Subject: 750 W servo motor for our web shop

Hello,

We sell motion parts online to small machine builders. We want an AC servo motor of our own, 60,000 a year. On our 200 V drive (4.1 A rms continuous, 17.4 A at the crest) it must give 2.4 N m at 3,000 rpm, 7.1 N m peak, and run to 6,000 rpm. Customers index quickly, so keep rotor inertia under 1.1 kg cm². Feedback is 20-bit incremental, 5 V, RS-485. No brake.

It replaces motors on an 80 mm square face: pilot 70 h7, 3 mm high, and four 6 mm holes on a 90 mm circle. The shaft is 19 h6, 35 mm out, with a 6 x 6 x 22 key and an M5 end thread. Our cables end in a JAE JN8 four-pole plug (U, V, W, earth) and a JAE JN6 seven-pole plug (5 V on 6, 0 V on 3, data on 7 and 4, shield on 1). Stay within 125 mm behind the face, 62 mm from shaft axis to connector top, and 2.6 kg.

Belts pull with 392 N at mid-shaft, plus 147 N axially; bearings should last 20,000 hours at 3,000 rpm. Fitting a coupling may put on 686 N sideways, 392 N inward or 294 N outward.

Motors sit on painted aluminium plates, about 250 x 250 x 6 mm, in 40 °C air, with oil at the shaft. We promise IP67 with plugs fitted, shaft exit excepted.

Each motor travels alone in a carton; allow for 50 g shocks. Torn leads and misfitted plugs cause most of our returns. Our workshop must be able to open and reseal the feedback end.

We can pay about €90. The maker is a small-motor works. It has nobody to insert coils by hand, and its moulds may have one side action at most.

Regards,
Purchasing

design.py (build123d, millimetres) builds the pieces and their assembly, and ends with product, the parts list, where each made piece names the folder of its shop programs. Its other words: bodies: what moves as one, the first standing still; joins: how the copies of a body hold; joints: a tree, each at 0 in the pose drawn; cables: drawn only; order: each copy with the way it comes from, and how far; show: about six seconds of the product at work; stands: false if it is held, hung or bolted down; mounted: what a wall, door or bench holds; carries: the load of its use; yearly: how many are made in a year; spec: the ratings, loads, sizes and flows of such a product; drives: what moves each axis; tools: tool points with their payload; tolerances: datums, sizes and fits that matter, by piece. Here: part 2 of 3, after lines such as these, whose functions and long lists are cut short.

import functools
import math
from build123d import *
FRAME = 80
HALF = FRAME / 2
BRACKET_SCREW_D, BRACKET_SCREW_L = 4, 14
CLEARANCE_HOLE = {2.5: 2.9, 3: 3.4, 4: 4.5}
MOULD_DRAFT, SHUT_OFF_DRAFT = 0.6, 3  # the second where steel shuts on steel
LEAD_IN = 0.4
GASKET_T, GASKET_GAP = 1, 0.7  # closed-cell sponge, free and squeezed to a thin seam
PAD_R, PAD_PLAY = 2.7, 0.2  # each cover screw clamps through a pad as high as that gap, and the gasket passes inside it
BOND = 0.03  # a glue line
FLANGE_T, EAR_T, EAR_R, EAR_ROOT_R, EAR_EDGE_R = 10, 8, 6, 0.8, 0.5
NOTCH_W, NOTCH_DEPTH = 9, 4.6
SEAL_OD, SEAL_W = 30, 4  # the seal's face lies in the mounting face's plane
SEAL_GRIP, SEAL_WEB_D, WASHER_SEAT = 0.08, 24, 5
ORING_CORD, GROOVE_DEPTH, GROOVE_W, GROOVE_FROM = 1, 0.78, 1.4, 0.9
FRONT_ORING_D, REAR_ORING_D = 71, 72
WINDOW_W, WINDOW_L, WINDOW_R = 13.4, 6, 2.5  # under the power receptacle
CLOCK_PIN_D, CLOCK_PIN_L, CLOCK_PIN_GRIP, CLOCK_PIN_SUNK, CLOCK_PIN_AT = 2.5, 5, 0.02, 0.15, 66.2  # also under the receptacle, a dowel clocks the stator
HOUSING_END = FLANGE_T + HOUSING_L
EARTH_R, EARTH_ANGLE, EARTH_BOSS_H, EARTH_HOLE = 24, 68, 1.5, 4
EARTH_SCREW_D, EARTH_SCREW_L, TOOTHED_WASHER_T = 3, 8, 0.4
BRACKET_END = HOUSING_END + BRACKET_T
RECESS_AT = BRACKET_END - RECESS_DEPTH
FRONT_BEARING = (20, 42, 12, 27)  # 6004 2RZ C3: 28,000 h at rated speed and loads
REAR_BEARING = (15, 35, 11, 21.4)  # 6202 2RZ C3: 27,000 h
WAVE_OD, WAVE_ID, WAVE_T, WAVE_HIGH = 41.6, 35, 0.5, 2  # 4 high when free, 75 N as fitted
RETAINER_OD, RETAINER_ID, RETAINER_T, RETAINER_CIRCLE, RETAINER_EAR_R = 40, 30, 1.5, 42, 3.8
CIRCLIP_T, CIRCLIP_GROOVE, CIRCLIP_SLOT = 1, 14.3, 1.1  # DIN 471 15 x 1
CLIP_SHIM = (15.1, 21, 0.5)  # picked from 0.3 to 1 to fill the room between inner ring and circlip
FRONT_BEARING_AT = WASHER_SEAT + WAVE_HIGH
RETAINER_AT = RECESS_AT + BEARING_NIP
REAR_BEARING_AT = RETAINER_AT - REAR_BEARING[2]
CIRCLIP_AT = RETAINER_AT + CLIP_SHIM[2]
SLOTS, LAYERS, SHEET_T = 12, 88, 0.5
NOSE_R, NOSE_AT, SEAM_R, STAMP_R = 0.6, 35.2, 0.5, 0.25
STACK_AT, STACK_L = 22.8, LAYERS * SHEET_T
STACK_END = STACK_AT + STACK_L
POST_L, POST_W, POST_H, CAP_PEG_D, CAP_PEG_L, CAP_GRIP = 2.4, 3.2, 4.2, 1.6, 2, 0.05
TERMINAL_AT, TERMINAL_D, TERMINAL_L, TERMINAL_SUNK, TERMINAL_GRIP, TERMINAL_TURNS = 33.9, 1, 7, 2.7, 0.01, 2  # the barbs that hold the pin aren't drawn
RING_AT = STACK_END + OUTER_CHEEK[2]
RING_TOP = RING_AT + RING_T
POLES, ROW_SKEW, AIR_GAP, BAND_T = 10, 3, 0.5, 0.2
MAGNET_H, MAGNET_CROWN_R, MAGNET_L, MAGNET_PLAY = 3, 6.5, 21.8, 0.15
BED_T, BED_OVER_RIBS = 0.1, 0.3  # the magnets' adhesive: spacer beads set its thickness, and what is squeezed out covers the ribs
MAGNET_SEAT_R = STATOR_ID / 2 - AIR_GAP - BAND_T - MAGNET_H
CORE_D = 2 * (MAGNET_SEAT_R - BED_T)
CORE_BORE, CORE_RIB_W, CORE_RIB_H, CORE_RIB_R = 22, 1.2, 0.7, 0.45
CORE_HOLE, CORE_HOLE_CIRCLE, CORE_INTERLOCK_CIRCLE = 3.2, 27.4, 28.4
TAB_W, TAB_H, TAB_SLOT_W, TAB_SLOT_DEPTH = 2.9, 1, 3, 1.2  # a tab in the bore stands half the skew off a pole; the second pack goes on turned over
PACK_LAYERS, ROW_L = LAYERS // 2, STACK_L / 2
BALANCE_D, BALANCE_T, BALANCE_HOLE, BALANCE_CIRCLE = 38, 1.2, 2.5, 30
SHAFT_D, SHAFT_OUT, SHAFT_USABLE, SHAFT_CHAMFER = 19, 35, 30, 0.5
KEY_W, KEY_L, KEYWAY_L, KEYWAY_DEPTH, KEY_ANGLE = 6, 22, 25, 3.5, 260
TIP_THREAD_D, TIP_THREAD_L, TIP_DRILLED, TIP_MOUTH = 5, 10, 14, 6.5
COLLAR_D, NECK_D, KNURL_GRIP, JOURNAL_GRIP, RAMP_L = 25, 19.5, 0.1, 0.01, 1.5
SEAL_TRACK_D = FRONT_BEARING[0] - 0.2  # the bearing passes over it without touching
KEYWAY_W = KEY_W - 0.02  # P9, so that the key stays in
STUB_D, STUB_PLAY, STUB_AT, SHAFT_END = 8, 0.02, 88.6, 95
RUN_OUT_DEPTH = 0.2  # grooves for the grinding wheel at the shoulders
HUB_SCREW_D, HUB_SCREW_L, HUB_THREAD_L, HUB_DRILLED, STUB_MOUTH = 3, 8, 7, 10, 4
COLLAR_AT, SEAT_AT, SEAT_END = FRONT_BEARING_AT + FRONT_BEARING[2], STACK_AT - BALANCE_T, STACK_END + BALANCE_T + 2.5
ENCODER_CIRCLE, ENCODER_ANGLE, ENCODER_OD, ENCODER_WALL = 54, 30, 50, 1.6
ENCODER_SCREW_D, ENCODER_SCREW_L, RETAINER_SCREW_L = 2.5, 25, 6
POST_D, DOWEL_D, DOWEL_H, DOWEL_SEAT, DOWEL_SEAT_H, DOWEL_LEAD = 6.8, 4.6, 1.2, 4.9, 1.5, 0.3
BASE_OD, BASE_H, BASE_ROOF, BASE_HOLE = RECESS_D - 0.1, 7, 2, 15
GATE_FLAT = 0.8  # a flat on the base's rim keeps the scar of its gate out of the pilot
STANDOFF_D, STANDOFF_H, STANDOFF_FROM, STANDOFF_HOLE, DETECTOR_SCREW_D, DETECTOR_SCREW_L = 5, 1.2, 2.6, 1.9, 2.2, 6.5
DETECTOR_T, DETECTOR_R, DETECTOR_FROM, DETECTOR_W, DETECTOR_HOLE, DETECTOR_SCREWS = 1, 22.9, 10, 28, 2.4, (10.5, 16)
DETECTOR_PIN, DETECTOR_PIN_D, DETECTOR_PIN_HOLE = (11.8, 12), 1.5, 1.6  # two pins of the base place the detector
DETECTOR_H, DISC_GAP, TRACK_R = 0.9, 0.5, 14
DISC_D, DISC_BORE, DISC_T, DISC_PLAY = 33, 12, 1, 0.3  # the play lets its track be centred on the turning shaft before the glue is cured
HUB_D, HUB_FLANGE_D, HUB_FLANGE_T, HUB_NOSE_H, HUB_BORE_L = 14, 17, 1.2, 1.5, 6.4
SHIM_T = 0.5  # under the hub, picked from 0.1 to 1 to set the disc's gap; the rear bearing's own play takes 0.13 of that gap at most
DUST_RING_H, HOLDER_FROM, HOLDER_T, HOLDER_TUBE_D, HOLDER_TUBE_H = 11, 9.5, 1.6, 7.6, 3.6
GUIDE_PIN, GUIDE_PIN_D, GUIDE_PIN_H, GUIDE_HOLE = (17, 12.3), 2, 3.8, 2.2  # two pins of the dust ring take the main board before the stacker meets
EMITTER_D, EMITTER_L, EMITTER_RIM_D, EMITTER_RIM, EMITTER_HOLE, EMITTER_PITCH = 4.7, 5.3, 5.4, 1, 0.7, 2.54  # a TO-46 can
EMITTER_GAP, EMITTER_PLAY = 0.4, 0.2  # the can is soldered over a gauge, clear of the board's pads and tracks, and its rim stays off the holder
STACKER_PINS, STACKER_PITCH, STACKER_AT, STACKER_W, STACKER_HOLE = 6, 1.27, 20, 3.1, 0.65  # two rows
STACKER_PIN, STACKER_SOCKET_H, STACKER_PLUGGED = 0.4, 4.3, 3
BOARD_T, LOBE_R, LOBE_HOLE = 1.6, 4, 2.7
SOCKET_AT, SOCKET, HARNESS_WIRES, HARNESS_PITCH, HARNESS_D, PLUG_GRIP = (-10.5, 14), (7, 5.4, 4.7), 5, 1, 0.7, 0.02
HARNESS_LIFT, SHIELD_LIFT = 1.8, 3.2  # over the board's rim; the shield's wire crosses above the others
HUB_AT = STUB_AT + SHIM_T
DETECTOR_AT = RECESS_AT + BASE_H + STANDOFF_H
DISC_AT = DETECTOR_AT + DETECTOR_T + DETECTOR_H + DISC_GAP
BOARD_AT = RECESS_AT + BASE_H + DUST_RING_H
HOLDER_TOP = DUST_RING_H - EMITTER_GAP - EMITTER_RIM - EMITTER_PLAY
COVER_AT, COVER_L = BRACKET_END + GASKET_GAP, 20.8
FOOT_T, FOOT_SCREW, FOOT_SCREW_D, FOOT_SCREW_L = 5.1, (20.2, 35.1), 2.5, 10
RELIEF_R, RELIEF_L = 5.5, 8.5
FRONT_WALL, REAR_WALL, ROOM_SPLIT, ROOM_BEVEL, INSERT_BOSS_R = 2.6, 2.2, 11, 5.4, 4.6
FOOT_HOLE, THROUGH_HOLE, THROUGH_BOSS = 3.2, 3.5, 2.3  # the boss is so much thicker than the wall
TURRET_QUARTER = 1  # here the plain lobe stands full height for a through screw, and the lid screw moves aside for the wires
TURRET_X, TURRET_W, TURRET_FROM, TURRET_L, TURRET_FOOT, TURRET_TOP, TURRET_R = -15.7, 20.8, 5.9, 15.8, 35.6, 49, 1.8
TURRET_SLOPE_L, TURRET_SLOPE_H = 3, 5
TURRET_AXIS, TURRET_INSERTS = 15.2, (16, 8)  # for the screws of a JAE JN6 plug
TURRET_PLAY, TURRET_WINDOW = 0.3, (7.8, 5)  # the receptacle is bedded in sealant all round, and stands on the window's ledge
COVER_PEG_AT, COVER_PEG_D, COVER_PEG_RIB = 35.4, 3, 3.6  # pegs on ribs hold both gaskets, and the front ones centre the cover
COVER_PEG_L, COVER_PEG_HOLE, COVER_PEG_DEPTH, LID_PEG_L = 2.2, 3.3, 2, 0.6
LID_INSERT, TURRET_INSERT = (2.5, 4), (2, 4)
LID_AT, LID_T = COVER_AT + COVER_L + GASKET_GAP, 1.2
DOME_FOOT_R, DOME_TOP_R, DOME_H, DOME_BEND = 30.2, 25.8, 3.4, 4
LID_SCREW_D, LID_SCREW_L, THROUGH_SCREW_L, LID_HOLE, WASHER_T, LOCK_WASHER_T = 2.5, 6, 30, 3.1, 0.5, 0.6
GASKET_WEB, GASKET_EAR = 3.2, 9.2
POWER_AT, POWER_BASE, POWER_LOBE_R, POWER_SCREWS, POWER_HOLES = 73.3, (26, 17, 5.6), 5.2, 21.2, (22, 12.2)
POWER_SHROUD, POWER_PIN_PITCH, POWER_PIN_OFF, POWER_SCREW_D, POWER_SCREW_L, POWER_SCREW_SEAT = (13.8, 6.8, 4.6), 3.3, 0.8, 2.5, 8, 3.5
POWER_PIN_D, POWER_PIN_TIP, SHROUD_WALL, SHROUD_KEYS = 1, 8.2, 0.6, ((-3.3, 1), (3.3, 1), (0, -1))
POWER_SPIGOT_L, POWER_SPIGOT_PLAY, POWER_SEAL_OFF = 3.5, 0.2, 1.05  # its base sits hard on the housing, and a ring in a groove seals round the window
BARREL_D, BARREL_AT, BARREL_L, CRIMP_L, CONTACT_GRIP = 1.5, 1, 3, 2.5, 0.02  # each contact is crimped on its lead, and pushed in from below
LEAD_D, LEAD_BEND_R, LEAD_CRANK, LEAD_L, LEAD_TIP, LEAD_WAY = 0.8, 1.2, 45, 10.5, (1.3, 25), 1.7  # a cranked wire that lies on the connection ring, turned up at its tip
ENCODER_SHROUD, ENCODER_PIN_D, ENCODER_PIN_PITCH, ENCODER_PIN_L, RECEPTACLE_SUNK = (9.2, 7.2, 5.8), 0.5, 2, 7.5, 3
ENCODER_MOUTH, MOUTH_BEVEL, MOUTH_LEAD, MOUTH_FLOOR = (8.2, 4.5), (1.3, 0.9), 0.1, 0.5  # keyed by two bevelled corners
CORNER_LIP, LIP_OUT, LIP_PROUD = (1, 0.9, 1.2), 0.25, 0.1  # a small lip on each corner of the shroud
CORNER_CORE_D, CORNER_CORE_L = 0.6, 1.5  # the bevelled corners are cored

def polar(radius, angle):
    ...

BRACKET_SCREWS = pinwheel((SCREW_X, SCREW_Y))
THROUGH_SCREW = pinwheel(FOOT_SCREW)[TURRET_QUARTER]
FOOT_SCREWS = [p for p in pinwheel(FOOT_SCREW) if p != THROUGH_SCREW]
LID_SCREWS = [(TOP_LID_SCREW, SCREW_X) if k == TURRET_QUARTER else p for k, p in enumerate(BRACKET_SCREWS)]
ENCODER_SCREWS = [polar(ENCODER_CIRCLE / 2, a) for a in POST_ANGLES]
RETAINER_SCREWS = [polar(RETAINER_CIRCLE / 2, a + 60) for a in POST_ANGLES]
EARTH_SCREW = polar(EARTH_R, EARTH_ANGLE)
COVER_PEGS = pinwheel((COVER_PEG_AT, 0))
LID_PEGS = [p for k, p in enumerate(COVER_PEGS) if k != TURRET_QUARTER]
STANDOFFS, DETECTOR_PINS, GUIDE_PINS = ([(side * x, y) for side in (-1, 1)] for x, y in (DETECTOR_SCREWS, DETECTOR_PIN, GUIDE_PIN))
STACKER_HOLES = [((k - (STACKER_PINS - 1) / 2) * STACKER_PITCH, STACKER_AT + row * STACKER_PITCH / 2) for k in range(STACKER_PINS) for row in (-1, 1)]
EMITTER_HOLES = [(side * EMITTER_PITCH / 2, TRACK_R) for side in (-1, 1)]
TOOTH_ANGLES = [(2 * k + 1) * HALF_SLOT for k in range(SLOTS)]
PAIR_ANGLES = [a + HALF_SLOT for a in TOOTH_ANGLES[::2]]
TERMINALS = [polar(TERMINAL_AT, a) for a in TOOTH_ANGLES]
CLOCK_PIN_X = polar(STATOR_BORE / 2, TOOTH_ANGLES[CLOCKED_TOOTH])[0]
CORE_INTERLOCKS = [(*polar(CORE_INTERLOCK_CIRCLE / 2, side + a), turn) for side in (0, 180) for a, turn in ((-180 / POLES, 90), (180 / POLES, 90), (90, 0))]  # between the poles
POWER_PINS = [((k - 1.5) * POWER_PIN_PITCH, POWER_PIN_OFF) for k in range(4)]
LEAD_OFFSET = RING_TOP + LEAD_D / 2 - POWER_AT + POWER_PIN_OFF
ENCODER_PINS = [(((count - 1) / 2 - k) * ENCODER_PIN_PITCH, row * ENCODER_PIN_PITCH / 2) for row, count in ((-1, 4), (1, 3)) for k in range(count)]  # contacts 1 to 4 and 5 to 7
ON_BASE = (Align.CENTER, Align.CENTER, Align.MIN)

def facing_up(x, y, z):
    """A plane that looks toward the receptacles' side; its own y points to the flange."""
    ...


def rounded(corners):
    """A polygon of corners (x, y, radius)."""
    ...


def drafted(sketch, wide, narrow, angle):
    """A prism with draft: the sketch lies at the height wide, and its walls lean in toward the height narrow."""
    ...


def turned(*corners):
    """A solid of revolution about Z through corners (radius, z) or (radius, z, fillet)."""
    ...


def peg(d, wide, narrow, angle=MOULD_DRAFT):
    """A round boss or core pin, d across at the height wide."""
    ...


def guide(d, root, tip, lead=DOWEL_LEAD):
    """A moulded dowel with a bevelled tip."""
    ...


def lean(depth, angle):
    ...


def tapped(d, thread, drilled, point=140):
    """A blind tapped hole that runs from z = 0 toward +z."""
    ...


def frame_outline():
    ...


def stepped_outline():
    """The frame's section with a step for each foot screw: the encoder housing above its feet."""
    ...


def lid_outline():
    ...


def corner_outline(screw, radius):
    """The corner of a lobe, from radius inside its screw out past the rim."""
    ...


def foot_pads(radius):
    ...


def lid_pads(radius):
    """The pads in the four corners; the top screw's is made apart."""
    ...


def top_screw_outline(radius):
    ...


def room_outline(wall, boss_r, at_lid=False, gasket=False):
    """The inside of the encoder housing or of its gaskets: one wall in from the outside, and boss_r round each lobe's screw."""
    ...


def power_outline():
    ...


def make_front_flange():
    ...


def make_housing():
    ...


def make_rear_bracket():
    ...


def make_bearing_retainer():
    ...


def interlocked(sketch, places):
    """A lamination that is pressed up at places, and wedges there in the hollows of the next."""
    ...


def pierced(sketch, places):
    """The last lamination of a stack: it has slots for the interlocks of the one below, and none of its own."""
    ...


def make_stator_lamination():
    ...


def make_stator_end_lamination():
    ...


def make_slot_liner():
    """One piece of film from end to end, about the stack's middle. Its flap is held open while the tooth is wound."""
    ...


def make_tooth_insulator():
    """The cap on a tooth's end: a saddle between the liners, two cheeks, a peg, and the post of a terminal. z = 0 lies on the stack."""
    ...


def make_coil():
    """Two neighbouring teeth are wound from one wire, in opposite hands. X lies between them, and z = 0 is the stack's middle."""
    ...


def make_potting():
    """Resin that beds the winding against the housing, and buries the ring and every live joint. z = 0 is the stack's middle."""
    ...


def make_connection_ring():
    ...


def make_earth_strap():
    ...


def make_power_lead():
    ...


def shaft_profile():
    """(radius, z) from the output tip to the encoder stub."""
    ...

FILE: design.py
def shaft_grooves():
    """(z, floor diameter) of three run-outs and the circlip's groove, all equally wide."""
    run_outs = [(COLLAR_AT - CIRCLIP_SLOT, FRONT_BEARING[0]), (REAR_BEARING_AT, REAR_BEARING[0]), (STUB_AT, STUB_D)]
    return [*[(z, d - 2 * RUN_OUT_DEPTH) for z, d in run_outs], (CIRCLIP_AT + CIRCLIP_T - CIRCLIP_SLOT, CIRCLIP_GROOVE)]


def centre_hole(d, thread, drilled, mouth):
    """A tapped hole with a 60 degree cone, on which the shaft is ground."""
    return tapped(d, thread, drilled) + turned((0, 0), (mouth / 2, 0), (0, lean(mouth / 2, 60)))


def make_shaft():
    with BuildPart() as shaft:
        add(turned((0, -SHAFT_OUT), *shaft_profile(), (0, SHAFT_END)))
        for z, floor in shaft_grooves():
            with BuildSketch(Plane.XY.offset(z)):
                Circle(COLLAR_D)
                Circle(floor / 2, mode=Mode.SUBTRACT)
            extrude(amount=CIRCLIP_SLOT, mode=Mode.SUBTRACT)
        add(Pos(0, 0, -SHAFT_OUT) * centre_hole(TIP_THREAD_D, TIP_THREAD_L, TIP_DRILLED, TIP_MOUTH), mode=Mode.SUBTRACT)
        add(Pos(0, 0, SHAFT_END) * centre_hole(HUB_SCREW_D, HUB_THREAD_L, HUB_DRILLED, STUB_MOUTH).mirror(Plane.XY), mode=Mode.SUBTRACT)
        with BuildSketch(Plane.YZ.offset(SHAFT_D / 2 - KEYWAY_DEPTH)):
            with Locations((0, -SHAFT_OUT)):
                SlotOverall(2 * KEYWAY_L, KEYWAY_W, rotation=90)
        with BuildSketch(Plane.YZ.offset(CORE_BORE / 2 - TAB_SLOT_DEPTH)):
            with Locations((0, (STACK_AT + SEAT_END) / 2)):
                SlotCenterToCenter(SEAT_END - STACK_AT, TAB_SLOT_W, rotation=90)
        extrude(amount=KEY_W, mode=Mode.SUBTRACT)
    return shaft.part


def make_key():
    with BuildPart() as key:
        with BuildSketch():
            SlotOverall(KEY_L, KEY_W, rotation=90)
        extrude(amount=KEY_W)
        chamfer(key.edges().filter_by(Plane.XY), 0.3)
    return key.part


def core_rim():
    with BuildSketch() as rim:
        Circle(CORE_D / 2)
        with PolarLocations(CORE_D / 2, POLES, 180 / POLES):
            RectangleRounded(2 * CORE_RIB_H, CORE_RIB_W, CORE_RIB_R)  # ribs that space the magnets
    return rim.sketch


def rotor_outline():
    with BuildSketch() as blank:
        add(core_rim())
        Circle(CORE_BORE / 2, mode=Mode.SUBTRACT)
        with PolarLocations(CORE_BORE / 2, 1, ROW_SKEW / 2):
            RectangleRounded(2 * TAB_H, TAB_W, STAMP_R)
        with PolarLocations(CORE_HOLE_CIRCLE / 2, POLES):
            Circle(CORE_HOLE / 2, mode=Mode.SUBTRACT)  # under the poles' middles, where no flux runs
    return blank.sketch


def make_rotor_lamination():
    return interlocked(rotor_outline(), CORE_INTERLOCKS)


def make_rotor_end_lamination():
    return pierced(rotor_outline(), CORE_INTERLOCKS)


def make_balance_ring():
    with BuildPart() as ring:
        with BuildSketch():
            Circle(BALANCE_D / 2)
            Circle(CORE_BORE / 2, mode=Mode.SUBTRACT)
            with PolarLocations(BALANCE_CIRCLE / 2, POLES, 180 / POLES):
                Circle(BALANCE_HOLE / 2, mode=Mode.SUBTRACT)
        extrude(amount=BALANCE_T)
    return ring.part


def make_balance_weight():
    with BuildPart() as putty:
        add(turned((0, 0), (BALANCE_HOLE / 2 - BOND, 0), (BALANCE_HOLE / 2 - BOND, BALANCE_T), (BALANCE_HOLE - 0.5, BALANCE_T), (BALANCE_HOLE - 0.5, BALANCE_T + 0.8, 0.7), (0, BALANCE_T + 0.8)))
    return putty.part


def magnet_section():
    """A crowned segment, two fifths as thick at its edges as in the middle, for a sinusoidal field."""
    half = 180 / POLES
    apex = (CORE_RIB_W / 2 + MAGNET_PLAY) / math.sin(math.radians(half))
    with BuildSketch() as section:
        with Locations((MAGNET_SEAT_R + MAGNET_H - MAGNET_CROWN_R, 0)):
            Circle(MAGNET_CROWN_R)
        with Locations((apex, 0)):
            Polygon((0, 0), polar(CORE_D, -half), polar(CORE_D, half), align=None, mode=Mode.INTERSECT)
        Circle(MAGNET_SEAT_R, mode=Mode.SUBTRACT)
    return section.sketch


def make_magnet():
    with BuildPart() as magnet:
        extrude(magnet_section(), amount=MAGNET_L, dir=(0, 0, 1))
    return magnet.part


def make_magnet_adhesive():
    """The bed of one row: it wets the edge of every sheet of the pack, and each magnet's whole seat and the foot of its flanks."""
    with BuildPart() as bed:
        with BuildSketch():
            Circle(CORE_D / 2 + CORE_RIB_H + BED_OVER_RIBS)
            add(core_rim(), mode=Mode.SUBTRACT)
            with PolarLocations(0, POLES):
                add(magnet_section(), mode=Mode.SUBTRACT)
        extrude(amount=ROW_L)
    return bed.part


def make_magnet_band():
    """Resin-bonded glass tape, drawn tight from crown to crown."""
    centres = [polar(MAGNET_SEAT_R + MAGNET_H - MAGNET_CROWN_R, k * 360 / POLES) for k in range(POLES)]
    with BuildSketch() as crowns:
        Polygon(*centres, align=None)
        offset(amount=MAGNET_CROWN_R)
    with BuildPart() as band:
        with BuildSketch():
            add(crowns.sketch)
            offset(amount=BAND_T)
            add(crowns.sketch, mode=Mode.SUBTRACT)
        extrude(amount=MAGNET_L)
    return band.part


# Encoder


def post_cores(height):
    """The screw's hole through a post of the encoder's base or ring, and the seat of the next dowel."""
    r, floor = DOWEL_SEAT / 2, height - DOWEL_SEAT_H
    seat = turned((0, height), (r + DOWEL_LEAD, height), (r, height - DOWEL_LEAD), (r - lean(DOWEL_SEAT_H, MOULD_DRAFT), floor), (0, floor))
    return [peg(CLEARANCE_HOLE[ENCODER_SCREW_D] + 0.1, height, -DOWEL_H), seat]


def make_encoder_base():
    """Its rim stands in the bracket's pilot, clear of the retainer and the earth screw."""
    r, inner, under, top = BASE_OD / 2, BASE_OD / 2 - ENCODER_WALL, BASE_H - BASE_ROOF, BASE_H + STANDOFF_H
    with BuildSketch() as rim:
        Circle(r)
        with Locations((0, r)):
            Rectangle(r, 2 * GATE_FLAT, mode=Mode.SUBTRACT)
    with BuildPart() as hollow:
        add(turned((0, 0), (inner, 0), (inner - lean(under, 1), under, 0.6), (0, under)))
        with BuildSketch(Plane.YZ):
            add(rounded([(-r, 0, 0), (inner - GATE_FLAT, 0, 0), (inner - GATE_FLAT - lean(under, 1), under, 0.5), (-r, under, 0)]))
        extrude(amount=r, both=True, mode=Mode.INTERSECT)
    with BuildPart() as base:
        add(drafted(rim.sketch, 0, BASE_H, MOULD_DRAFT))
        add(hollow.part, mode=Mode.SUBTRACT)
        add(peg(BASE_HOLE, BASE_H, under), mode=Mode.SUBTRACT)
        with Locations(*STANDOFFS):
            add(peg(STANDOFF_D, BASE_H, top))
            add(peg(STANDOFF_D, under, STANDOFF_FROM))
            add(peg(STANDOFF_HOLE, top, STANDOFF_FROM), mode=Mode.SUBTRACT)
        with Locations(*DETECTOR_PINS):
            add(guide(DETECTOR_PIN_D, BASE_H, top + 1.5 * DETECTOR_T))
        with Locations(*ENCODER_SCREWS):
            add(peg(POST_D, under, 0))
            add(guide(DOWEL_D, 0, -DOWEL_H, DOWEL_LEAD / 2))
            add(post_cores(BASE_H), mode=Mode.SUBTRACT)
    return base.part


def make_dust_ring():
    r, top = ENCODER_OD / 2, HOLDER_TOP
    with BuildSketch() as holder:
        Circle(r - ENCODER_WALL / 2)
        Rectangle(ENCODER_OD, 2 * HOLDER_FROM, mode=Mode.SUBTRACT)
        Rectangle(ENCODER_OD, r, align=(Align.CENTER, Align.MAX), mode=Mode.SUBTRACT)
    with BuildPart() as ring:
        add(peg(ENCODER_OD, 0, DUST_RING_H))
        with Locations(*ENCODER_SCREWS):
            add(peg(POST_D, 0, DUST_RING_H))
        waist = r - ENCODER_WALL - lean(top, MOULD_DRAFT)
        add(turned((0, 0), (r - ENCODER_WALL, 0), (waist, top), (waist + 0.05, DUST_RING_H), (0, DUST_RING_H)), mode=Mode.SUBTRACT)
        add(drafted(holder.sketch, top, top - HOLDER_T, 1))
        with Locations((0, TRACK_R)):
            add(peg(HOLDER_TUBE_D, top - HOLDER_T, top - HOLDER_TUBE_H))
            add(peg(EMITTER_D + 0.3, top, top - HOLDER_TUBE_H), mode=Mode.SUBTRACT)
        with BuildSketch(Plane.XY.offset(top)):
            with Locations((0, STACKER_AT)):
                RectangleRounded(STACKER_PINS * STACKER_PITCH + 1, STACKER_W + 1, 0.5)
        extrude(amount=-HOLDER_T, mode=Mode.SUBTRACT)
        with Locations(*GUIDE_PINS):
            add(guide(GUIDE_PIN_D, top, DUST_RING_H + GUIDE_PIN_H, LEAD_IN))
        with Locations(*ENCODER_SCREWS):
            add(guide(DOWEL_D, 0, -DOWEL_H, DOWEL_LEAD / 2))
            add(post_cores(DUST_RING_H)[0], mode=Mode.SUBTRACT)
    return ring.part


def hub_profile():
    """(radius, z) of the encoder hub's outside; z = 0 lies on the shim at the shaft's shoulder."""
    seat, nose = DISC_AT - HUB_AT, (DISC_BORE - DISC_PLAY) / 2
    return [(HUB_D / 2, 0), (HUB_D / 2, seat - HUB_FLANGE_T), (HUB_FLANGE_D / 2, seat - HUB_FLANGE_T), (HUB_FLANGE_D / 2, seat), (nose, seat),
            (nose, seat + HUB_NOSE_H - LEAD_IN), (nose - LEAD_IN, seat + HUB_NOSE_H)]


def make_encoder_hub():
    outside, hole, bore = hub_profile(), CLEARANCE_HOLE[HUB_SCREW_D] / 2, STUB_D / 2
    with BuildPart() as hub:
        add(turned(*outside, (hole, outside[-1][1]), (hole, HUB_BORE_L), (bore, HUB_BORE_L), (bore, LEAD_IN), (bore + LEAD_IN, 0)))
    return hub.part


def make_code_disc():
    with BuildPart() as disc:
        Cylinder(DISC_D / 2, DISC_T, align=ON_BASE)
        Hole(DISC_BORE / 2)
    return disc.part


def make_detector_board():
    with BuildPart() as board:
        with BuildSketch() as outline:
            with Locations((0, DETECTOR_FROM)):
                Rectangle(DETECTOR_W, DETECTOR_R, align=(Align.CENTER, Align.MIN))
            Circle(DETECTOR_R, mode=Mode.INTERSECT)
            fillet(outline.vertices(), 1)
            for places, d in ((STANDOFFS, DETECTOR_HOLE), (DETECTOR_PINS, DETECTOR_PIN_HOLE), (STACKER_HOLES, STACKER_HOLE)):
                with Locations(*places):
                    Circle(d / 2, mode=Mode.SUBTRACT)
        extrude(amount=DETECTOR_T)
    return board.part


def make_encoder_board():
    with BuildPart() as board:
        with BuildSketch() as outline:
            Circle(ENCODER_OD / 2)
            with Locations(*ENCODER_SCREWS):
                Circle(LOBE_R)
            fillet([v for v in outline.vertices() if abs(math.hypot(v.X, v.Y) - ENCODER_OD / 2) < 0.01 and abs(v.Y) > 0.01], 1.5)
            for places, d in ((ENCODER_SCREWS, LOBE_HOLE), (GUIDE_PINS, GUIDE_HOLE), (STACKER_HOLES, STACKER_HOLE), (EMITTER_HOLES, EMITTER_HOLE)):
                with Locations(*places):
                    Circle(d / 2, mode=Mode.SUBTRACT)
        extrude(amount=BOARD_T)
    return board.part


# Encoder housing and lid. The housing's z = 0 is the face that presses its front gasket.


def cover_reliefs():
    """Room for the heads of the bracket screws."""
    return [drafted(corner_outline(BRACKET_SCREWS[0], RELIEF_R), 0, RELIEF_L, SHUT_OFF_DRAFT).rotate(Axis.Z, 90 * k) for k in range(4)]


def peg_ribs(places, width):
    """For each peg a finger that reaches out from it past the rim."""
    return [SlotCenterPoint((1.2 * x, 1.2 * y), (x, y), width, mode=Mode.PRIVATE) for x, y in places]


def ribbed(room, places, width):
    """A room of the cover or of a gasket, less what stands round the pegs."""
    with BuildSketch() as section:
        add(room)
        add(peg_ribs(places, width), mode=Mode.SUBTRACT)
    return section.sketch


def cover_front_room():
    return drafted(ribbed(room_outline(FRONT_WALL, RELIEF_R + FRONT_WALL), COVER_PEGS, COVER_PEG_RIB), 0, ROOM_SPLIT, MOULD_DRAFT)


def cover_rear_room():
    return drafted(ribbed(room_outline(REAR_WALL, INSERT_BOSS_R, at_lid=True), LID_PEGS, COVER_PEG_RIB), COVER_L, ROOM_SPLIT, MOULD_DRAFT)


def turret_cores():
    """The receptacle's pocket, its window to the inside, and the holes of the four inserts."""
    floor, pin = HALF - TURRET_TOP, peg(TURRET_INSERT[0] + 1, 0, -TURRET_INSERT[1] - 3)
    with BuildSketch() as pocket:
        RectangleRounded(*[size + 2 * TURRET_PLAY for size in ENCODER_SHROUD[:2]], 0.6)
    with BuildSketch() as window:
        RectangleRounded(*TURRET_WINDOW, 0.8)
    cores = [drafted(pocket.sketch, 0, floor, MOULD_DRAFT), drafted(window.sketch, floor, floor - REAR_WALL - 0.5, MOULD_DRAFT)]
    cores += [place * pin for place in GridLocations(*TURRET_INSERTS, 2, 2).locations]
    return [facing_up(TURRET_X, TURRET_TOP, TURRET_AXIS).location * core for core in cores]

@functools.cache
def make_encoder_housing():
    with BuildSketch() as plan:
        RectangleRounded(TURRET_W, TURRET_L, TURRET_R)
    with BuildPart() as turret:
        add(facing_up(TURRET_X, 0, TURRET_FROM + TURRET_L / 2).location * drafted(plan.sketch, TURRET_FOOT, TURRET_TOP, MOULD_DRAFT))
        with BuildSketch(Plane.YZ):
            Polygon((TURRET_TOP - TURRET_SLOPE_H, TURRET_FROM), (TURRET_TOP, TURRET_FROM), (TURRET_TOP, TURRET_FROM + TURRET_SLOPE_L), align=None)
            with Locations((0, COVER_L)):
                Rectangle(HALF + 0.2, TURRET_L, align=Align.MIN)  # room for the lid's gasket
        extrude(amount=-HALF, mode=Mode.SUBTRACT)
    top = COVER_L + GASKET_GAP
    with BuildPart() as cover:
        add(drafted(stepped_outline(), 0, top, MOULD_DRAFT))
        add(drafted(frame_outline(), 0, FOOT_T, MOULD_DRAFT))
        with BuildSketch(Plane.XY.offset(COVER_L)):
            Circle(FRAME)
            add(lid_pads(PAD_R), mode=Mode.SUBTRACT)
            with Locations(LID_SCREWS[TURRET_QUARTER]):
                Circle(PAD_R, mode=Mode.SUBTRACT)
        extrude(amount=GASKET_GAP, mode=Mode.SUBTRACT)
        with BuildSketch():
            add(foot_pads(PAD_R))
            add(frame_outline(), mode=Mode.INTERSECT)
        extrude(amount=GASKET_GAP, dir=(0, 0, -1))
        add(turret.part)
        add(cover_front_room(), mode=Mode.SUBTRACT)
        add(cover_rear_room(), mode=Mode.SUBTRACT)
        with Locations(*COVER_PEGS):
            add(guide(COVER_PEG_D, 0, -COVER_PEG_L))
        with Locations(*LID_PEGS):
            add(guide(COVER_PEG_D, COVER_L, COVER_L + LID_PEG_L))
        add(cover_reliefs(), mode=Mode.SUBTRACT)
        add(turret_cores(), mode=Mode.SUBTRACT)
        with Locations(*FOOT_SCREWS):
            add(peg(FOOT_HOLE, FOOT_T, -GASKET_GAP), mode=Mode.SUBTRACT)
        with Locations(THROUGH_SCREW):
            add(peg(THROUGH_HOLE, top, -GASKET_GAP), mode=Mode.SUBTRACT)
        with Locations(*LID_SCREWS):
            add(peg(LID_INSERT[0] + 1, top, ROOM_SPLIT + 1.5), mode=Mode.SUBTRACT)
    return cover.part


def make_housing_gasket():
    with BuildPart() as gasket:
        with BuildSketch():
            add(frame_outline())
            with PolarLocations(0, 4):
                add(corner_outline(BRACKET_SCREWS[0], RELIEF_R), mode=Mode.SUBTRACT)
            add(foot_pads(PAD_R + PAD_PLAY), mode=Mode.SUBTRACT)
            add(ribbed(room_outline(GASKET_WEB, RELIEF_R + GASKET_WEB, gasket=True), COVER_PEGS, GASKET_EAR), mode=Mode.SUBTRACT)
            with Locations(*COVER_PEGS):
                Circle(COVER_PEG_D / 2, mode=Mode.SUBTRACT)
        extrude(amount=GASKET_T)
    return gasket.part


def make_lid_gasket():
    notch = PAD_R + PAD_PLAY
    with BuildPart() as gasket:
        with BuildSketch():
            add(lid_outline())
            add([*lid_pads(notch), top_screw_outline(notch)], mode=Mode.SUBTRACT)
            add(ribbed(room_outline(GASKET_WEB + 0.1, notch + GASKET_WEB, at_lid=True, gasket=True), LID_PEGS, GASKET_EAR), mode=Mode.SUBTRACT)
            with Locations(*LID_PEGS):
                Circle(COVER_PEG_D / 2, mode=Mode.SUBTRACT)
        extrude(amount=GASKET_T)
    return gasket.part


def dome_profile(outside):
    """(radius, z, fillet) of the lid's inner or outer face, from the axis outward."""
    t = LID_T * outside
    shift = t * math.tan(math.atan2(DOME_H, DOME_FOOT_R - DOME_TOP_R) / 2)
    return [(0, DOME_H + t), (DOME_TOP_R + shift, DOME_H + t, DOME_BEND + t), (DOME_FOOT_R + shift, t, DOME_BEND + LID_T - t), (FRAME, t)]


def make_lid():
    with BuildPart() as lid:
        add(turned(*dome_profile(False), *reversed(dome_profile(True))))
        extrude(lid_outline(), amount=2 * DOME_H, dir=(0, 0, 1), mode=Mode.INTERSECT)
        with Locations(*LID_SCREWS, THROUGH_SCREW):
            Hole(LID_HOLE / 2)
    return lid.part


# Bought parts


def power_spigot():
    """The part of the receptacle that plugs the housing's window."""
    with BuildPart() as spigot:
        with BuildSketch():
            RectangleRounded(WINDOW_W - 2 * POWER_SPIGOT_PLAY, WINDOW_L - 2 * POWER_SPIGOT_PLAY, WINDOW_R - POWER_SPIGOT_PLAY)
        extrude(amount=-POWER_SPIGOT_L)
        chamfer(spigot.faces().sort_by(Axis.Z)[0].edges(), DOWEL_LEAD)
    return spigot.part


def power_seal_outline(off):
    return RectangleRounded(WINDOW_W + 2 * off, WINDOW_L + 2 * off, WINDOW_R + off, mode=Mode.PRIVATE)


def make_power_receptacle():
    """z = 0 lies on the housing."""
    top, (width, length, height) = POWER_BASE[2], POWER_SHROUD
    x, y = width / 2 - SHROUD_WALL, length / 2 - SHROUD_WALL
    with BuildPart() as body:
        extrude(power_outline(), amount=top, dir=(0, 0, 1))
        fillet(body.faces().sort_by(Axis.Z)[-1].edges(), 0.3)
        with BuildSketch(Plane.XY.offset(top)):
            RectangleRounded(width, length, 0.9)
        extrude(amount=height)
        with BuildSketch(Plane.XY.offset(top + height)):
            add(rounded([(-x, -y, 0.3), (x, -y, 0.3), (x, y, 1), (-x, y, 1)]))
        extrude(amount=-height - 1, mode=Mode.SUBTRACT)
        with BuildSketch(Plane.XY.offset(top - 1)):
            with Locations(*[(along, side * y) for along, side in SHROUD_KEYS]):
                Rectangle(0.8, 1)  # three ribs let the plug in one way round
        extrude(amount=height)
        with BuildSketch(Plane.XY.offset(top)):
            with GridLocations(0, length + 2, 1, 2):
                SlotOverall(width + 1, 1.1)  # take the plug's keys
            with GridLocations(*POWER_HOLES, 2, 2):
                Circle(1)  # for the plug's screws
        extrude(amount=-POWER_SCREW_SEAT, mode=Mode.SUBTRACT)
        with BuildSketch():
            add(power_seal_outline(POWER_SEAL_OFF + GROOVE_W / 2))
            add(power_seal_outline(POWER_SEAL_OFF - GROOVE_W / 2), mode=Mode.SUBTRACT)
        extrude(amount=GROOVE_DEPTH, mode=Mode.SUBTRACT)
        add(power_spigot())
        with Locations((0, 0, top)):
            with GridLocations(POWER_SCREWS, 0, 2, 1):
                CounterBoreHole(2.7 / 2, 5.8 / 2, top - POWER_SCREW_SEAT)
        with BuildSketch(Plane.XY.offset(BARREL_AT)):
            with Locations(*[(along, across - LEAD_OFFSET / 2) for along, across in POWER_PINS]):
                SlotCenterToCenter(LEAD_OFFSET, LEAD_WAY, rotation=90)  # each lead has a chamber of its own
        extrude(amount=-BARREL_AT - POWER_SPIGOT_L, mode=Mode.SUBTRACT)
        with Locations(*[(*place, BARREL_AT) for place in POWER_PINS]):
            Cylinder((BARREL_D - CONTACT_GRIP) / 2, BARREL_L, align=ON_BASE, mode=Mode.SUBTRACT)
            Cylinder(POWER_PIN_D / 2 + CONTACT_GRIP, top, align=ON_BASE, mode=Mode.SUBTRACT)
    return body.part


def make_power_seal():
    """z = 0 is its middle plane."""
    path = power_seal_outline(POWER_SEAL_OFF).wire()
    with BuildPart() as ring:
        with BuildSketch(Plane(path @ 0, z_dir=path % 0)):
            Circle(ORING_CORD / 2)
        sweep(path=path)
    return ring.part


def contact_pin(d, length):
    with BuildPart() as pin:
        add(turned((0, 0), (d / 2, 0), (d / 2, length, 0.45 * d), (0, length)))
    return pin.part


def make_power_pin():
    """A contact with its barrel as crimped. z = 0 lies on the housing."""
    pin, barrel, bore, shoulder = POWER_PIN_D / 2, BARREL_D / 2, (LEAD_D - CONTACT_GRIP) / 2, BARREL_AT + BARREL_L
    with BuildPart() as contact:
        add(turned((0, BARREL_AT + CRIMP_L), (bore, BARREL_AT + CRIMP_L), (bore, BARREL_AT), (barrel, BARREL_AT), (barrel, shoulder), (pin, shoulder),
                   (pin, POWER_PIN_TIP, 0.9 * pin), (0, POWER_PIN_TIP)))
    return contact.part


def make_terminal():
    return contact_pin(TERMINAL_D, TERMINAL_L)


def make_clock_pin():
    with BuildPart() as pin:
        Cylinder(CLOCK_PIN_D / 2, CLOCK_PIN_L, align=ON_BASE)
        chamfer(pin.edges().filter_by(GeomType.CIRCLE), CLOCK_PIN_D / 10)
    return pin.part


def make_encoder_receptacle():
    """z = 0 lies on the turret's top."""
    (width, length, height), (lip_w, lip_l, lip_h) = ENCODER_SHROUD, CORNER_LIP
    x, y, (along, across) = ENCODER_MOUTH[0] / 2, ENCODER_MOUTH[1] / 2, MOUTH_BEVEL
    with BuildPart() as lip:  # it slopes back into the wall below
        with BuildSketch(Plane.YZ):
            Polygon((LIP_OUT - lip_l, LIP_PROUD), (LIP_OUT - lip_l, -lip_h), (0, -lip_h), (LIP_OUT, LIP_PROUD - lip_h / 2), (LIP_OUT, LIP_PROUD), align=None)
        extrude(amount=lip_w / 2, both=True)
    with BuildPart() as body:
        with BuildSketch(Plane.XY.offset(height)):
            Rectangle(width, length)
        extrude(amount=HALF - TURRET_TOP - height)
        with BuildSketch(Plane.XY.offset(-RECEPTACLE_SUNK)):
            RectangleRounded(*TURRET_WINDOW, 0.8)
        extrude(amount=HALF - TURRET_TOP, mode=Mode.SUBTRACT)
        with BuildSketch(Plane.XY.offset(height)):
            Polygon((-x, -y), (x, -y), (x, y - across), (x - along, y), (along - x, y), (-x, y - across), align=None)
        extrude(amount=MOUTH_FLOOR - height, mode=Mode.SUBTRACT)
        chamfer(body.faces().sort_by(Axis.Z)[-1].inner_wires()[0].edges(), MOUTH_LEAD)
        with Locations(*[(side * (x - CORNER_CORE_D / 2), y + MOUTH_LEAD, height) for side in (-1, 1)]):
            Hole(CORNER_CORE_D / 2, CORNER_CORE_L)
        with PolarLocations(0, 2):
            with Locations(*[(side * (width - lip_w) / 2, length / 2, height) for side in (-1, 1)]):
                add(lip.part)
        with Locations(*ENCODER_PINS):
            Hole(ENCODER_PIN_D / 2)
    return body.part


def make_encoder_pin():
    return contact_pin(ENCODER_PIN_D, ENCODER_PIN_L)


def bearing_balls(bore, outside, width, shoulder):
    """The balls' radius, and that of their pitch circle."""
    return 0.15 * (outside - bore), (bore + outside) / 4


def inner_ring(bore, outside, width, shoulder):
    ball, pitch = bearing_balls(bore, outside, width, shoulder)
    with BuildPart() as ring:
        add(turned((bore / 2, 0, 0.4), (shoulder / 2, 0), (shoulder / 2, width), (bore / 2, width, 0.4)))
        with Locations((0, 0, width / 2)):
            Torus(pitch, ball + 0.05, mode=Mode.SUBTRACT)
    return ring.part


def outer_ring(bore, outside, width, shoulder):
    """The outer ring with the row of balls and both seals."""
    ball, pitch = bearing_balls(bore, outside, width, shoulder)
    land, lip = 2 * pitch - shoulder / 2, shoulder / 2 + 0.1
    with BuildPart() as ring:
        add(turned((outside / 2, 0, 0.4), (outside / 2, width, 0.4), (land, width), (land, width - 0.4), (lip, width - 0.4), (lip, width - 1),
                   (land, width - 1), (land, 1), (lip, 1), (lip, 0.4), (land, 0.4), (land, 0)))
        with Locations((0, 0, width / 2)):
            Torus(pitch, ball)
    return ring.part


def make_wave_washer():
    wave = (WAVE_HIGH - WAVE_T) / 2
    rims = [Edge.make_spline([(*polar(d / 2, a), wave + wave * math.cos(math.radians(3 * a))) for a in range(0, 360, 10)], periodic=True) for d in (WAVE_ID, WAVE_OD)]
    with BuildPart() as washer:
        extrude(Face.make_surface_from_curves(*rims), amount=WAVE_T, dir=(0, 0, 1))
    return washer.part


def make_circlip():
    inner, lug, back, eye, wide, gap = CIRCLIP_GROOVE / 2, 3.6, 2.2, 1.7, 3.4, 3.3
    across = (gap + wide) / 2
    with BuildPart() as ring:
        with BuildSketch() as flat:
            with Locations((0, 0.2 * back)):
                Circle(inner + 0.8 * back)
            with Locations((-across, -0.6 * inner), (across, -0.6 * inner)):
                Rectangle(wide, inner + lug, align=(Align.CENTER, Align.MAX))
            Circle(inner + lug, mode=Mode.INTERSECT)
            Circle(inner, mode=Mode.SUBTRACT)
            Rectangle(gap, inner + 2 * lug, align=(Align.CENTER, Align.MAX), mode=Mode.SUBTRACT)
            fillet(flat.vertices(), 0.15 * back)
            with Locations((0, -math.sqrt((inner + lug - eye) ** 2 - across**2))):
                with GridLocations(2 * across, 0, 2, 1):
                    Circle(eye / 2, mode=Mode.SUBTRACT)
        extrude(amount=CIRCLIP_T)
    return ring.part


def make_seal_case():
    r, inner = (SEAL_OD + SEAL_GRIP) / 2, SEAL_WEB_D / 2 - 0.2
    with BuildPart() as case:
        add(turned((inner, 0), (r, 0, 0.6), (r, SEAL_W, 0.6), (inner, SEAL_W), (inner, SEAL_W - 0.5), (r - 0.5, SEAL_W - 0.5), (r - 0.5, 0.5), (inner, 0.5)))
    return case.part


def make_seal_lip():
    """It points to the outside."""
    shaft, inner, r, back = SEAL_TRACK_D / 2, SEAL_WEB_D / 2 - 0.2, (SEAL_OD + SEAL_GRIP) / 2 - 0.5, SEAL_W - 0.5
    with BuildPart() as lip:
        add(turned((inner, SEAL_W), (inner, back), (r, back), (r, back - 0.6), (inner, back - 0.6), (shaft + 0.8, 0.7), (shaft - 0.1, 1.2), (inner - 0.9, SEAL_W)))
    return lip.part


def o_ring(bore):
    with BuildPart() as ring:
        Torus((bore + ORING_CORD) / 2, ORING_CORD / 2)
    return ring.part


def washer(bore, outside, thickness=WASHER_T):
    with BuildPart() as ring:
        Cylinder(outside / 2, thickness, align=ON_BASE)
        Hole(bore / 2)
    return ring.part


def make_lock_washer():
    with BuildPart() as ring:
        Cylinder(5.1 / 2, LOCK_WASHER_T, align=ON_BASE)
        Hole(2.6 / 2)
        with Locations(Location((2.5, 0, LOCK_WASHER_T / 2), (30, 0, 0))):
            Box(3, 0.2, 4, mode=Mode.SUBTRACT)
    return ring.part


def make_toothed_washer():
    with BuildPart() as ring:
        add(washer(3.2, 6, TOOTHED_WASHER_T))
        with PolarLocations(3, 9):
            Box(1.6, 0.4, 2, mode=Mode.SUBTRACT)
    return ring.part


def insert(d, length):
    with BuildPart() as bush:
        add(turned((d / 2, 0), (d / 2 + 0.5, 0), (d / 2 + 0.5, -length), (d / 2, -length)))
    return bush.part


def socket_screw(d, length):
    head, key = {3: (5.5, 2.5), 4: (7, 3)}[d]
    with BuildPart() as screw:
        add(turned((0, -length), (0.38 * d, -length), (d / 2, 0.12 * d - length), (d / 2, 0), (head / 2, 0), (head / 2, 0.9 * d), (0.45 * head, d), (0, d)))
        with BuildSketch(Plane.XY.offset(d)):
            RegularPolygon(key / 2, 6, major_radius=False)
        extrude(amount=-0.55 * d, mode=Mode.SUBTRACT)
    return screw.part


def pan_screw(d, length):
    head, height = {2.2: (4.2, 1.8), 2.5: (5, 2.1), 3: (5.6, 2.4)}[d]
    tip, point = (0.2, 0.8 * d) if d == DETECTOR_SCREW_D else (0.38 * d, 0.12 * d)
    with BuildPart() as screw:
        add(turned((0, -length), (tip, -length), (d / 2, point - length), (d / 2, 0), (head / 2, 0), (head / 2, height, 0.55 * height), (0, height)))
        for turn in (0, 90):
            with BuildSketch(Plane.XZ.rotated((0, 0, turn))):
                Polygon((-0.28 * head, height), (-0.1 * head, 0.4 * height), (0.1 * head, 0.4 * height), (0.28 * head, height), align=None)
            extrude(amount=0.06 * head, both=True, mode=Mode.SUBTRACT)
    return screw.part


def make_emitter():
    """z = 0 lies under its rim, and its lens shines along +z."""
    can, lens, shoulder = EMITTER_D / 2, EMITTER_D / 2 - 0.4, EMITTER_L - 1
    with BuildPart() as led:
        with BuildSketch(Plane.XZ):
            with BuildLine():
                Polyline((0, EMITTER_L), (0, 0), (EMITTER_RIM_D / 2, 0), (EMITTER_RIM_D / 2, EMITTER_RIM), (can, EMITTER_RIM), (can, shoulder), (lens, shoulder))
                TangentArc((0, EMITTER_L), (lens, shoulder), tangent=(1, 0))
            make_face()
        revolve(axis=Axis.Z)
        with GridLocations(EMITTER_PITCH, 0, 2, 1):
            Cylinder(0.45 / 2, EMITTER_GAP + BOARD_T + 0.8, align=(Align.CENTER, Align.CENTER, Align.MAX))
    return led.part


def make_stacker_socket():
    """z = 0 lies on the detector board."""
    with BuildPart() as socket:
        Box(STACKER_PINS * STACKER_PITCH + 0.4, STACKER_W, STACKER_SOCKET_H, align=ON_BASE)
        with GridLocations(STACKER_PITCH, STACKER_PITCH, STACKER_PINS, 2):
            Box(STACKER_PIN, STACKER_PIN, DETECTOR_T + 0.6, align=(Align.CENTER, Align.CENTER, Align.MAX))
            with Locations((0, 0, 0.6)):
                Box(STACKER_PIN - PLUG_GRIP, STACKER_PIN, STACKER_SOCKET_H, align=ON_BASE, mode=Mode.SUBTRACT)
    return socket.part


def make_board_stacker():
    """z = 0 lies on the detector board."""
    span, tip = BOARD_AT - DETECTOR_AT - DETECTOR_T, STACKER_SOCKET_H - STACKER_PLUGGED
    with BuildPart() as stacker:
        with Locations((0, 0, STACKER_SOCKET_H + 0.5), (0, 0, span - 1)):
            Box(STACKER_PINS * STACKER_PITCH, STACKER_W, 1, align=ON_BASE)
        with Locations((0, 0, tip)):
            with GridLocations(STACKER_PITCH, STACKER_PITCH, STACKER_PINS, 2):
                Box(STACKER_PIN, STACKER_PIN, span - tip + BOARD_T + 0.8, align=ON_BASE)
    return stacker.part


def make_harness_socket():
    width, length, height = SOCKET
    with BuildPart() as socket:
        Box(width, length, height, align=ON_BASE)
        with Locations((0, 0.5, 0.5)):
            Box(width - 1.2, length - 1, height - 1, align=ON_BASE, mode=Mode.SUBTRACT)
    return socket.part


def make_harness_plug():
    width, length, height = SOCKET
    with BuildPart() as plug:
        with Locations((0, 0.5, 0.5)):
            Box(width - 1.2 + PLUG_GRIP, length - 1, height - 1, align=ON_BASE)
        with Locations((0, length / 2 + 0.9, 0.2)):
            Box(width, 1.8, height - 0.3, align=ON_BASE)
    return plug.part


# Places: the motor lies on its side with the shaft toward +x and the receptacles up
MOTOR = Plane((0, 0, HALF), x_dir=(0, -1, 0), z_dir=(-1, 0, 0)).location
FLIP = Rot(180, 0, 0)
ROTOR = MOTOR * Rot(0, 0, KEY_ANGLE)
POWER = MOTOR * facing_up(0, HALF, POWER_AT).location
TURRET = MOTOR * facing_up(TURRET_X, TURRET_TOP, COVER_AT + TURRET_AXIS).location
SQUEEZE = (GASKET_T - GASKET_GAP) / 2
STACK_MIDDLE = STACK_AT + STACK_L / 2


def at(z, xy=(0, 0), turn=0, on=MOTOR):
    return on * Pos(*xy, z) * Rot(0, 0, turn)


# The two rotor packs start from the stack's ends, and their end laminations meet in the middle
PACKS = [at(STACK_AT, turn=-ROW_SKEW / 2, on=ROTOR), at(STACK_END, turn=ROW_SKEW / 2, on=ROTOR) * FLIP]
ROWS = [at(STACK_AT + (row + 0.5) * ROW_L - MAGNET_L / 2, turn=(row - 0.5) * ROW_SKEW, on=ROTOR) for row in (0, 1)]

if __name__ == "__main__":
    stator_lamination, stator_end, rotor_lamination, rotor_end = make_stator_lamination(), make_stator_end_lamination(), make_rotor_lamination(), make_rotor_end_lamination()
    insulator, liner, terminal, coil = make_tooth_insulator(), make_slot_liner(), make_terminal(), make_coil()
    adhesive, magnet, band, balance_ring, balance_weight = make_magnet_adhesive(), make_magnet(), make_magnet_band(), make_balance_ring(), make_balance_weight()
    bracket_screw, bracket_washer = socket_screw(BRACKET_SCREW_D, BRACKET_SCREW_L), washer(4.3, 8)
    retainer_screw, encoder_screw = pan_screw(ENCODER_SCREW_D, RETAINER_SCREW_L), pan_screw(ENCODER_SCREW_D, ENCODER_SCREW_L)
    detector_screw, receptacle_screw = pan_screw(DETECTOR_SCREW_D, DETECTOR_SCREW_L), pan_screw(POWER_SCREW_D, POWER_SCREW_L)
    foot_screw, small_washer, lock_washer = pan_screw(FOOT_SCREW_D, FOOT_SCREW_L), washer(2.7, 5), make_lock_washer()
    lid_screw = pan_screw(LID_SCREW_D, LID_SCREW_L)
    lid_insert, turret_insert, encoder_pin = insert(*LID_INSERT), insert(*TURRET_INSERT), make_encoder_pin()
    power_pin, power_lead = make_power_pin(), make_power_lead()
    assembly = Compound(children=[
        at(0) * make_front_flange(),  # Front flange-1
        at(FLANGE_T) * make_housing(),  # Housing-1
        at(HOUSING_END) * make_rear_bracket(),  # Rear bracket-1
        *[at(NOTCH_DEPTH, p) * FLIP * bracket_screw for p in BRACKET_SCREWS],  # Bracket screw
        *[at(BRACKET_END + WASHER_T, p) * bracket_screw for p in BRACKET_SCREWS],  # Bracket screw
        *[at(BRACKET_END, p) * bracket_washer for p in BRACKET_SCREWS],  # Bracket washer
        at(FLANGE_T + GROOVE_FROM + GROOVE_W / 2) * o_ring(FRONT_ORING_D),  # Front O-ring-1
        at(HOUSING_END - GROOVE_FROM - GROOVE_W / 2) * o_ring(REAR_ORING_D),  # Rear O-ring-1
        at(0) * make_seal_case(),  # Oil seal case-1
        at(0) * make_seal_lip(),  # Oil seal lip-1
        at(WASHER_SEAT) * make_wave_washer(),  # Wave washer-1
        at(FRONT_BEARING_AT) * outer_ring(*FRONT_BEARING),  # Front bearing outer ring-1
        at(FRONT_BEARING_AT) * inner_ring(*FRONT_BEARING),  # Front bearing inner ring-1
        at(REAR_BEARING_AT) * outer_ring(*REAR_BEARING),  # Rear bearing outer ring-1
        at(REAR_BEARING_AT) * inner_ring(*REAR_BEARING),  # Rear bearing inner ring-1
        at(RETAINER_AT) * make_bearing_retainer(),  # Bearing retainer-1
        *[at(RETAINER_AT + RETAINER_T, p) * retainer_screw for p in RETAINER_SCREWS],  # Retainer screw
        at(RETAINER_AT) * washer(*CLIP_SHIM),  # Bearing shim-1
        at(CIRCLIP_AT) * make_circlip(),  # Circlip-1
        *[at(STACK_AT + k * SHEET_T, turn=a) * stator_lamination for a in TOOTH_ANGLES for k in range(LAYERS - 1)],  # Stator lamination
        *[at(STACK_END - SHEET_T, turn=a) * stator_end for a in TOOTH_ANGLES],  # Stator end lamination
        *[at(STACK_AT, turn=a) * FLIP * insulator for a in TOOTH_ANGLES],  # Tooth insulator
        *[at(STACK_END, turn=a) * insulator for a in TOOTH_ANGLES],  # Tooth insulator
        *[at(STACK_MIDDLE, turn=a) * side * liner for a in TOOTH_ANGLES for side in (Rot(), FLIP)],  # Slot liner
        *[at(STACK_END + POST_H - TERMINAL_SUNK, p) * terminal for p in TERMINALS],  # Terminal pin
        *[at(STACK_MIDDLE, turn=a) * coil for a in PAIR_ANGLES],  # Coil
        at(-CLOCK_PIN_SUNK - CLOCK_PIN_L, (CLOCK_PIN_X, POWER_AT - CLOCK_PIN_AT), on=POWER) * make_clock_pin(),  # Stator dowel-1
        at(STACK_MIDDLE) * make_potting(),  # Potting-1
        at(RING_AT) * make_connection_ring(),  # Connection ring-1
        at(RING_TOP, EARTH_SCREW, EARTH_ANGLE) * make_earth_strap(),  # Earth strap-1
        at(RECESS_AT, EARTH_SCREW) * make_toothed_washer(),  # Toothed washer-1
        at(RECESS_AT + TOOTHED_WASHER_T, EARTH_SCREW) * pan_screw(EARTH_SCREW_D, EARTH_SCREW_L),  # Earth screw-1
        at(0, on=ROTOR) * make_shaft(),  # Shaft-1
        ROTOR * Plane.YZ.offset(SHAFT_D / 2 - KEYWAY_DEPTH).location * Pos(0, KEYWAY_L - SHAFT_OUT - KEY_L / 2) * make_key(),  # Key-1
        *[at(k * SHEET_T, on=pack) * rotor_lamination for pack in PACKS for k in range(PACK_LAYERS - 1)],  # Rotor lamination
        *[at(ROW_L - SHEET_T, on=pack) * rotor_end for pack in PACKS],  # Rotor end lamination
        *[at(z, on=ROTOR) * balance_ring for z in (SEAT_AT, STACK_END)],  # Balance ring
        at(STACK_AT, polar(BALANCE_CIRCLE / 2, 180 + 180 / POLES), on=ROTOR) * FLIP * balance_weight,  # Balance weight-1
        at(STACK_END, polar(BALANCE_CIRCLE / 2, 180 / POLES), on=ROTOR) * balance_weight,  # Balance weight-2
        *[pack * adhesive for pack in PACKS],  # Magnet adhesive
        *[at(0, turn=k * 360 / POLES, on=row) * magnet for row in ROWS for k in range(POLES)],  # Magnet
        *[row * band for row in ROWS],  # Magnet band
        at(RECESS_AT) * make_encoder_base(),  # Encoder base-1
        at(DETECTOR_AT) * make_detector_board(),  # Detector board-1
        *[at(DETECTOR_AT + DETECTOR_T, p) * detector_screw for p in STANDOFFS],  # Detector screw
        at(DETECTOR_AT + DETECTOR_T, (0, STACKER_AT)) * make_stacker_socket(),  # Stacker socket-1
        at(DETECTOR_AT + DETECTOR_T, (0, STACKER_AT)) * make_board_stacker(),  # Board stacker-1
        at(STUB_AT) * washer(STUB_D, HUB_D, SHIM_T),  # Gap shim-1
        at(HUB_AT) * make_encoder_hub(),  # Encoder hub-1
        at(DISC_AT) * make_code_disc(),  # Code disc-1
        at(DISC_AT + HUB_NOSE_H) * socket_screw(HUB_SCREW_D, HUB_SCREW_L),  # Hub screw-1
        at(RECESS_AT + BASE_H) * make_dust_ring(),  # Dust ring-1
        at(BOARD_AT - EMITTER_GAP, (0, TRACK_R)) * FLIP * make_emitter(),  # Emitter-1
        at(BOARD_AT) * make_encoder_board(),  # Encoder board-1
        *[at(BOARD_AT + BOARD_T, p) * encoder_screw for p in ENCODER_SCREWS],  # Encoder screw
        at(BOARD_AT + BOARD_T, SOCKET_AT) * make_harness_socket(),  # Harness socket-1
        at(BOARD_AT + BOARD_T, SOCKET_AT) * make_harness_plug(),  # Harness plug-1
        at(BRACKET_END - SQUEEZE) * make_housing_gasket(),  # Housing gasket-1
        at(COVER_AT) * make_encoder_housing(),  # Encoder housing-1
        *[at(COVER_AT + FOOT_T, p) * small_washer for p in FOOT_SCREWS],  # Small washer
        *[at(COVER_AT + FOOT_T + WASHER_T, p) * lock_washer for p in FOOT_SCREWS],  # Lock washer
        *[at(COVER_AT + FOOT_T + WASHER_T + LOCK_WASHER_T, p) * foot_screw for p in FOOT_SCREWS],  # Foot screw
        *[at(LID_AT, p) * lid_insert for p in LID_SCREWS],  # Lid insert
        *[TURRET * place * turret_insert for place in GridLocations(*TURRET_INSERTS, 2, 2).locations],  # Turret insert
        TURRET * make_encoder_receptacle(),  # Encoder receptacle-1
        *[at(-RECEPTACLE_SUNK - 0.5, p, on=TURRET) * encoder_pin for p in ENCODER_PINS],  # Encoder pin
        at(COVER_AT + COVER_L - SQUEEZE) * make_lid_gasket(),  # Lid gasket-1
        at(LID_AT) * make_lid(),  # Lid-1
        at(LID_AT + LID_T, THROUGH_SCREW) * small_washer,  # Small washer-4

        at(LID_AT + LID_T + WASHER_T, THROUGH_SCREW) * lock_washer,  # Lock washer-4
        at(LID_AT + LID_T + WASHER_T + LOCK_WASHER_T, THROUGH_SCREW) * pan_screw(LID_SCREW_D, THROUGH_SCREW_L),  # Through screw-1
        *[at(LID_AT + LID_T, p) * lid_screw for p in LID_SCREWS],  # Lid screw
        at(GROOVE_DEPTH / 2, on=POWER) * make_power_seal(),  # Power seal-1
        POWER * make_power_receptacle(),  # Power receptacle-1
        *[at(0, p, on=POWER) * power_pin for p in POWER_PINS],  # Power pin
        *[at(0, p, on=POWER) * power_lead for p in POWER_PINS],  # Power lead
        *[at(POWER_SCREW_SEAT, (side * POWER_SCREWS / 2, 0), 20, on=POWER) * receptacle_screw for side in (-1, 1)],  # Receptacle screw
    ])


def made(folder, material, finish):
    return {"folder": folder, "material": material, "finish": finish}


def unit(name, material, finish, grams, **more):
    return {"bought": name, "material": material, "finish": finish, "grams": grams, **more}


def fit(d, z, size, ra):
    """The limits and roughness of a piece's diameter d at the height z."""
    return {"at": [0, 0, round(z, 2)], "d": round(d, 2), "size": size, "ra": ra}


def copies(piece, count, first=1):
    return [f"{piece}-{k}" for k in range(first, first + count)]


def put(names, way=None, travel=20, **more):
    return {"put": [names] if isinstance(names, str) else names, **({"from": way, "travel": travel} if way else {}), **more}


def wire(d, colour, *points):
    """A lead through points (x, y, z) with their directions, in motor coordinates."""
    ends = [((MOTOR * Pos(*p)).position, Vector(-w[2], -w[0], w[1]).normalized()) for p, w in points]
    return {"d": d, "finish": f"{colour} plastic", "through": [["frame", [round(v, 2) for v in p], [round(v, 3) for v in w]] for p, w in ends]}


FRONT, REAR, ABOVE, BELOW = [1, 0, 0], [-1, 0, 0], [0, 0, 1], [0, 0, -1]
BEARING_SUFFIX = "2RZ C3"  # ordered so: the tight journals and the warmer rotor take up most of the C3 clearance
OIL_SEAL = "rotary shaft seal 20 x 30 x 4, closed steel case, FKM lip"
POWER_SOCKET = "power receptacle JAE JN8AT04 with sealing ring, for 4 crimp pins, 250 V 5 A, IP67"
ENCODER_SOCKET = "encoder receptacle JAE JN6CR07, 7 pins, 1 A, IP67"
HARNESS = ((6, "white"), (3, "black"), (7, "light blue"), (4, "purple"), (1, "grey", SHIELD_LIFT))
SEGMENTS = [[*copies("Stator lamination", LAYERS - 1, k * (LAYERS - 1) + 1), f"Stator end lamination-{k + 1}"] for k in range(SLOTS)]
CORE_PACKS = [[*copies("Rotor lamination", PACK_LAYERS - 1, k * (PACK_LAYERS - 1) + 1), f"Rotor end lamination-{k + 1}"] for k in (0, 1)]
ROTOR_CORE, MAGNETS, PAIRS = [*CORE_PACKS[0], *CORE_PACKS[1]], copies("Magnet", 2 * POLES), SLOTS // 2


def outward(angle):
    x, y = polar(1, angle)
    return [0, round(-x, 4), round(y, 4)]


def stacked(layers, way):
    """The die interlocks the sheets as it blanks them, and drops the stack whole."""
    return [put(layers[0]), *[put(layer, way, 5) for layer in layers[1:]]]
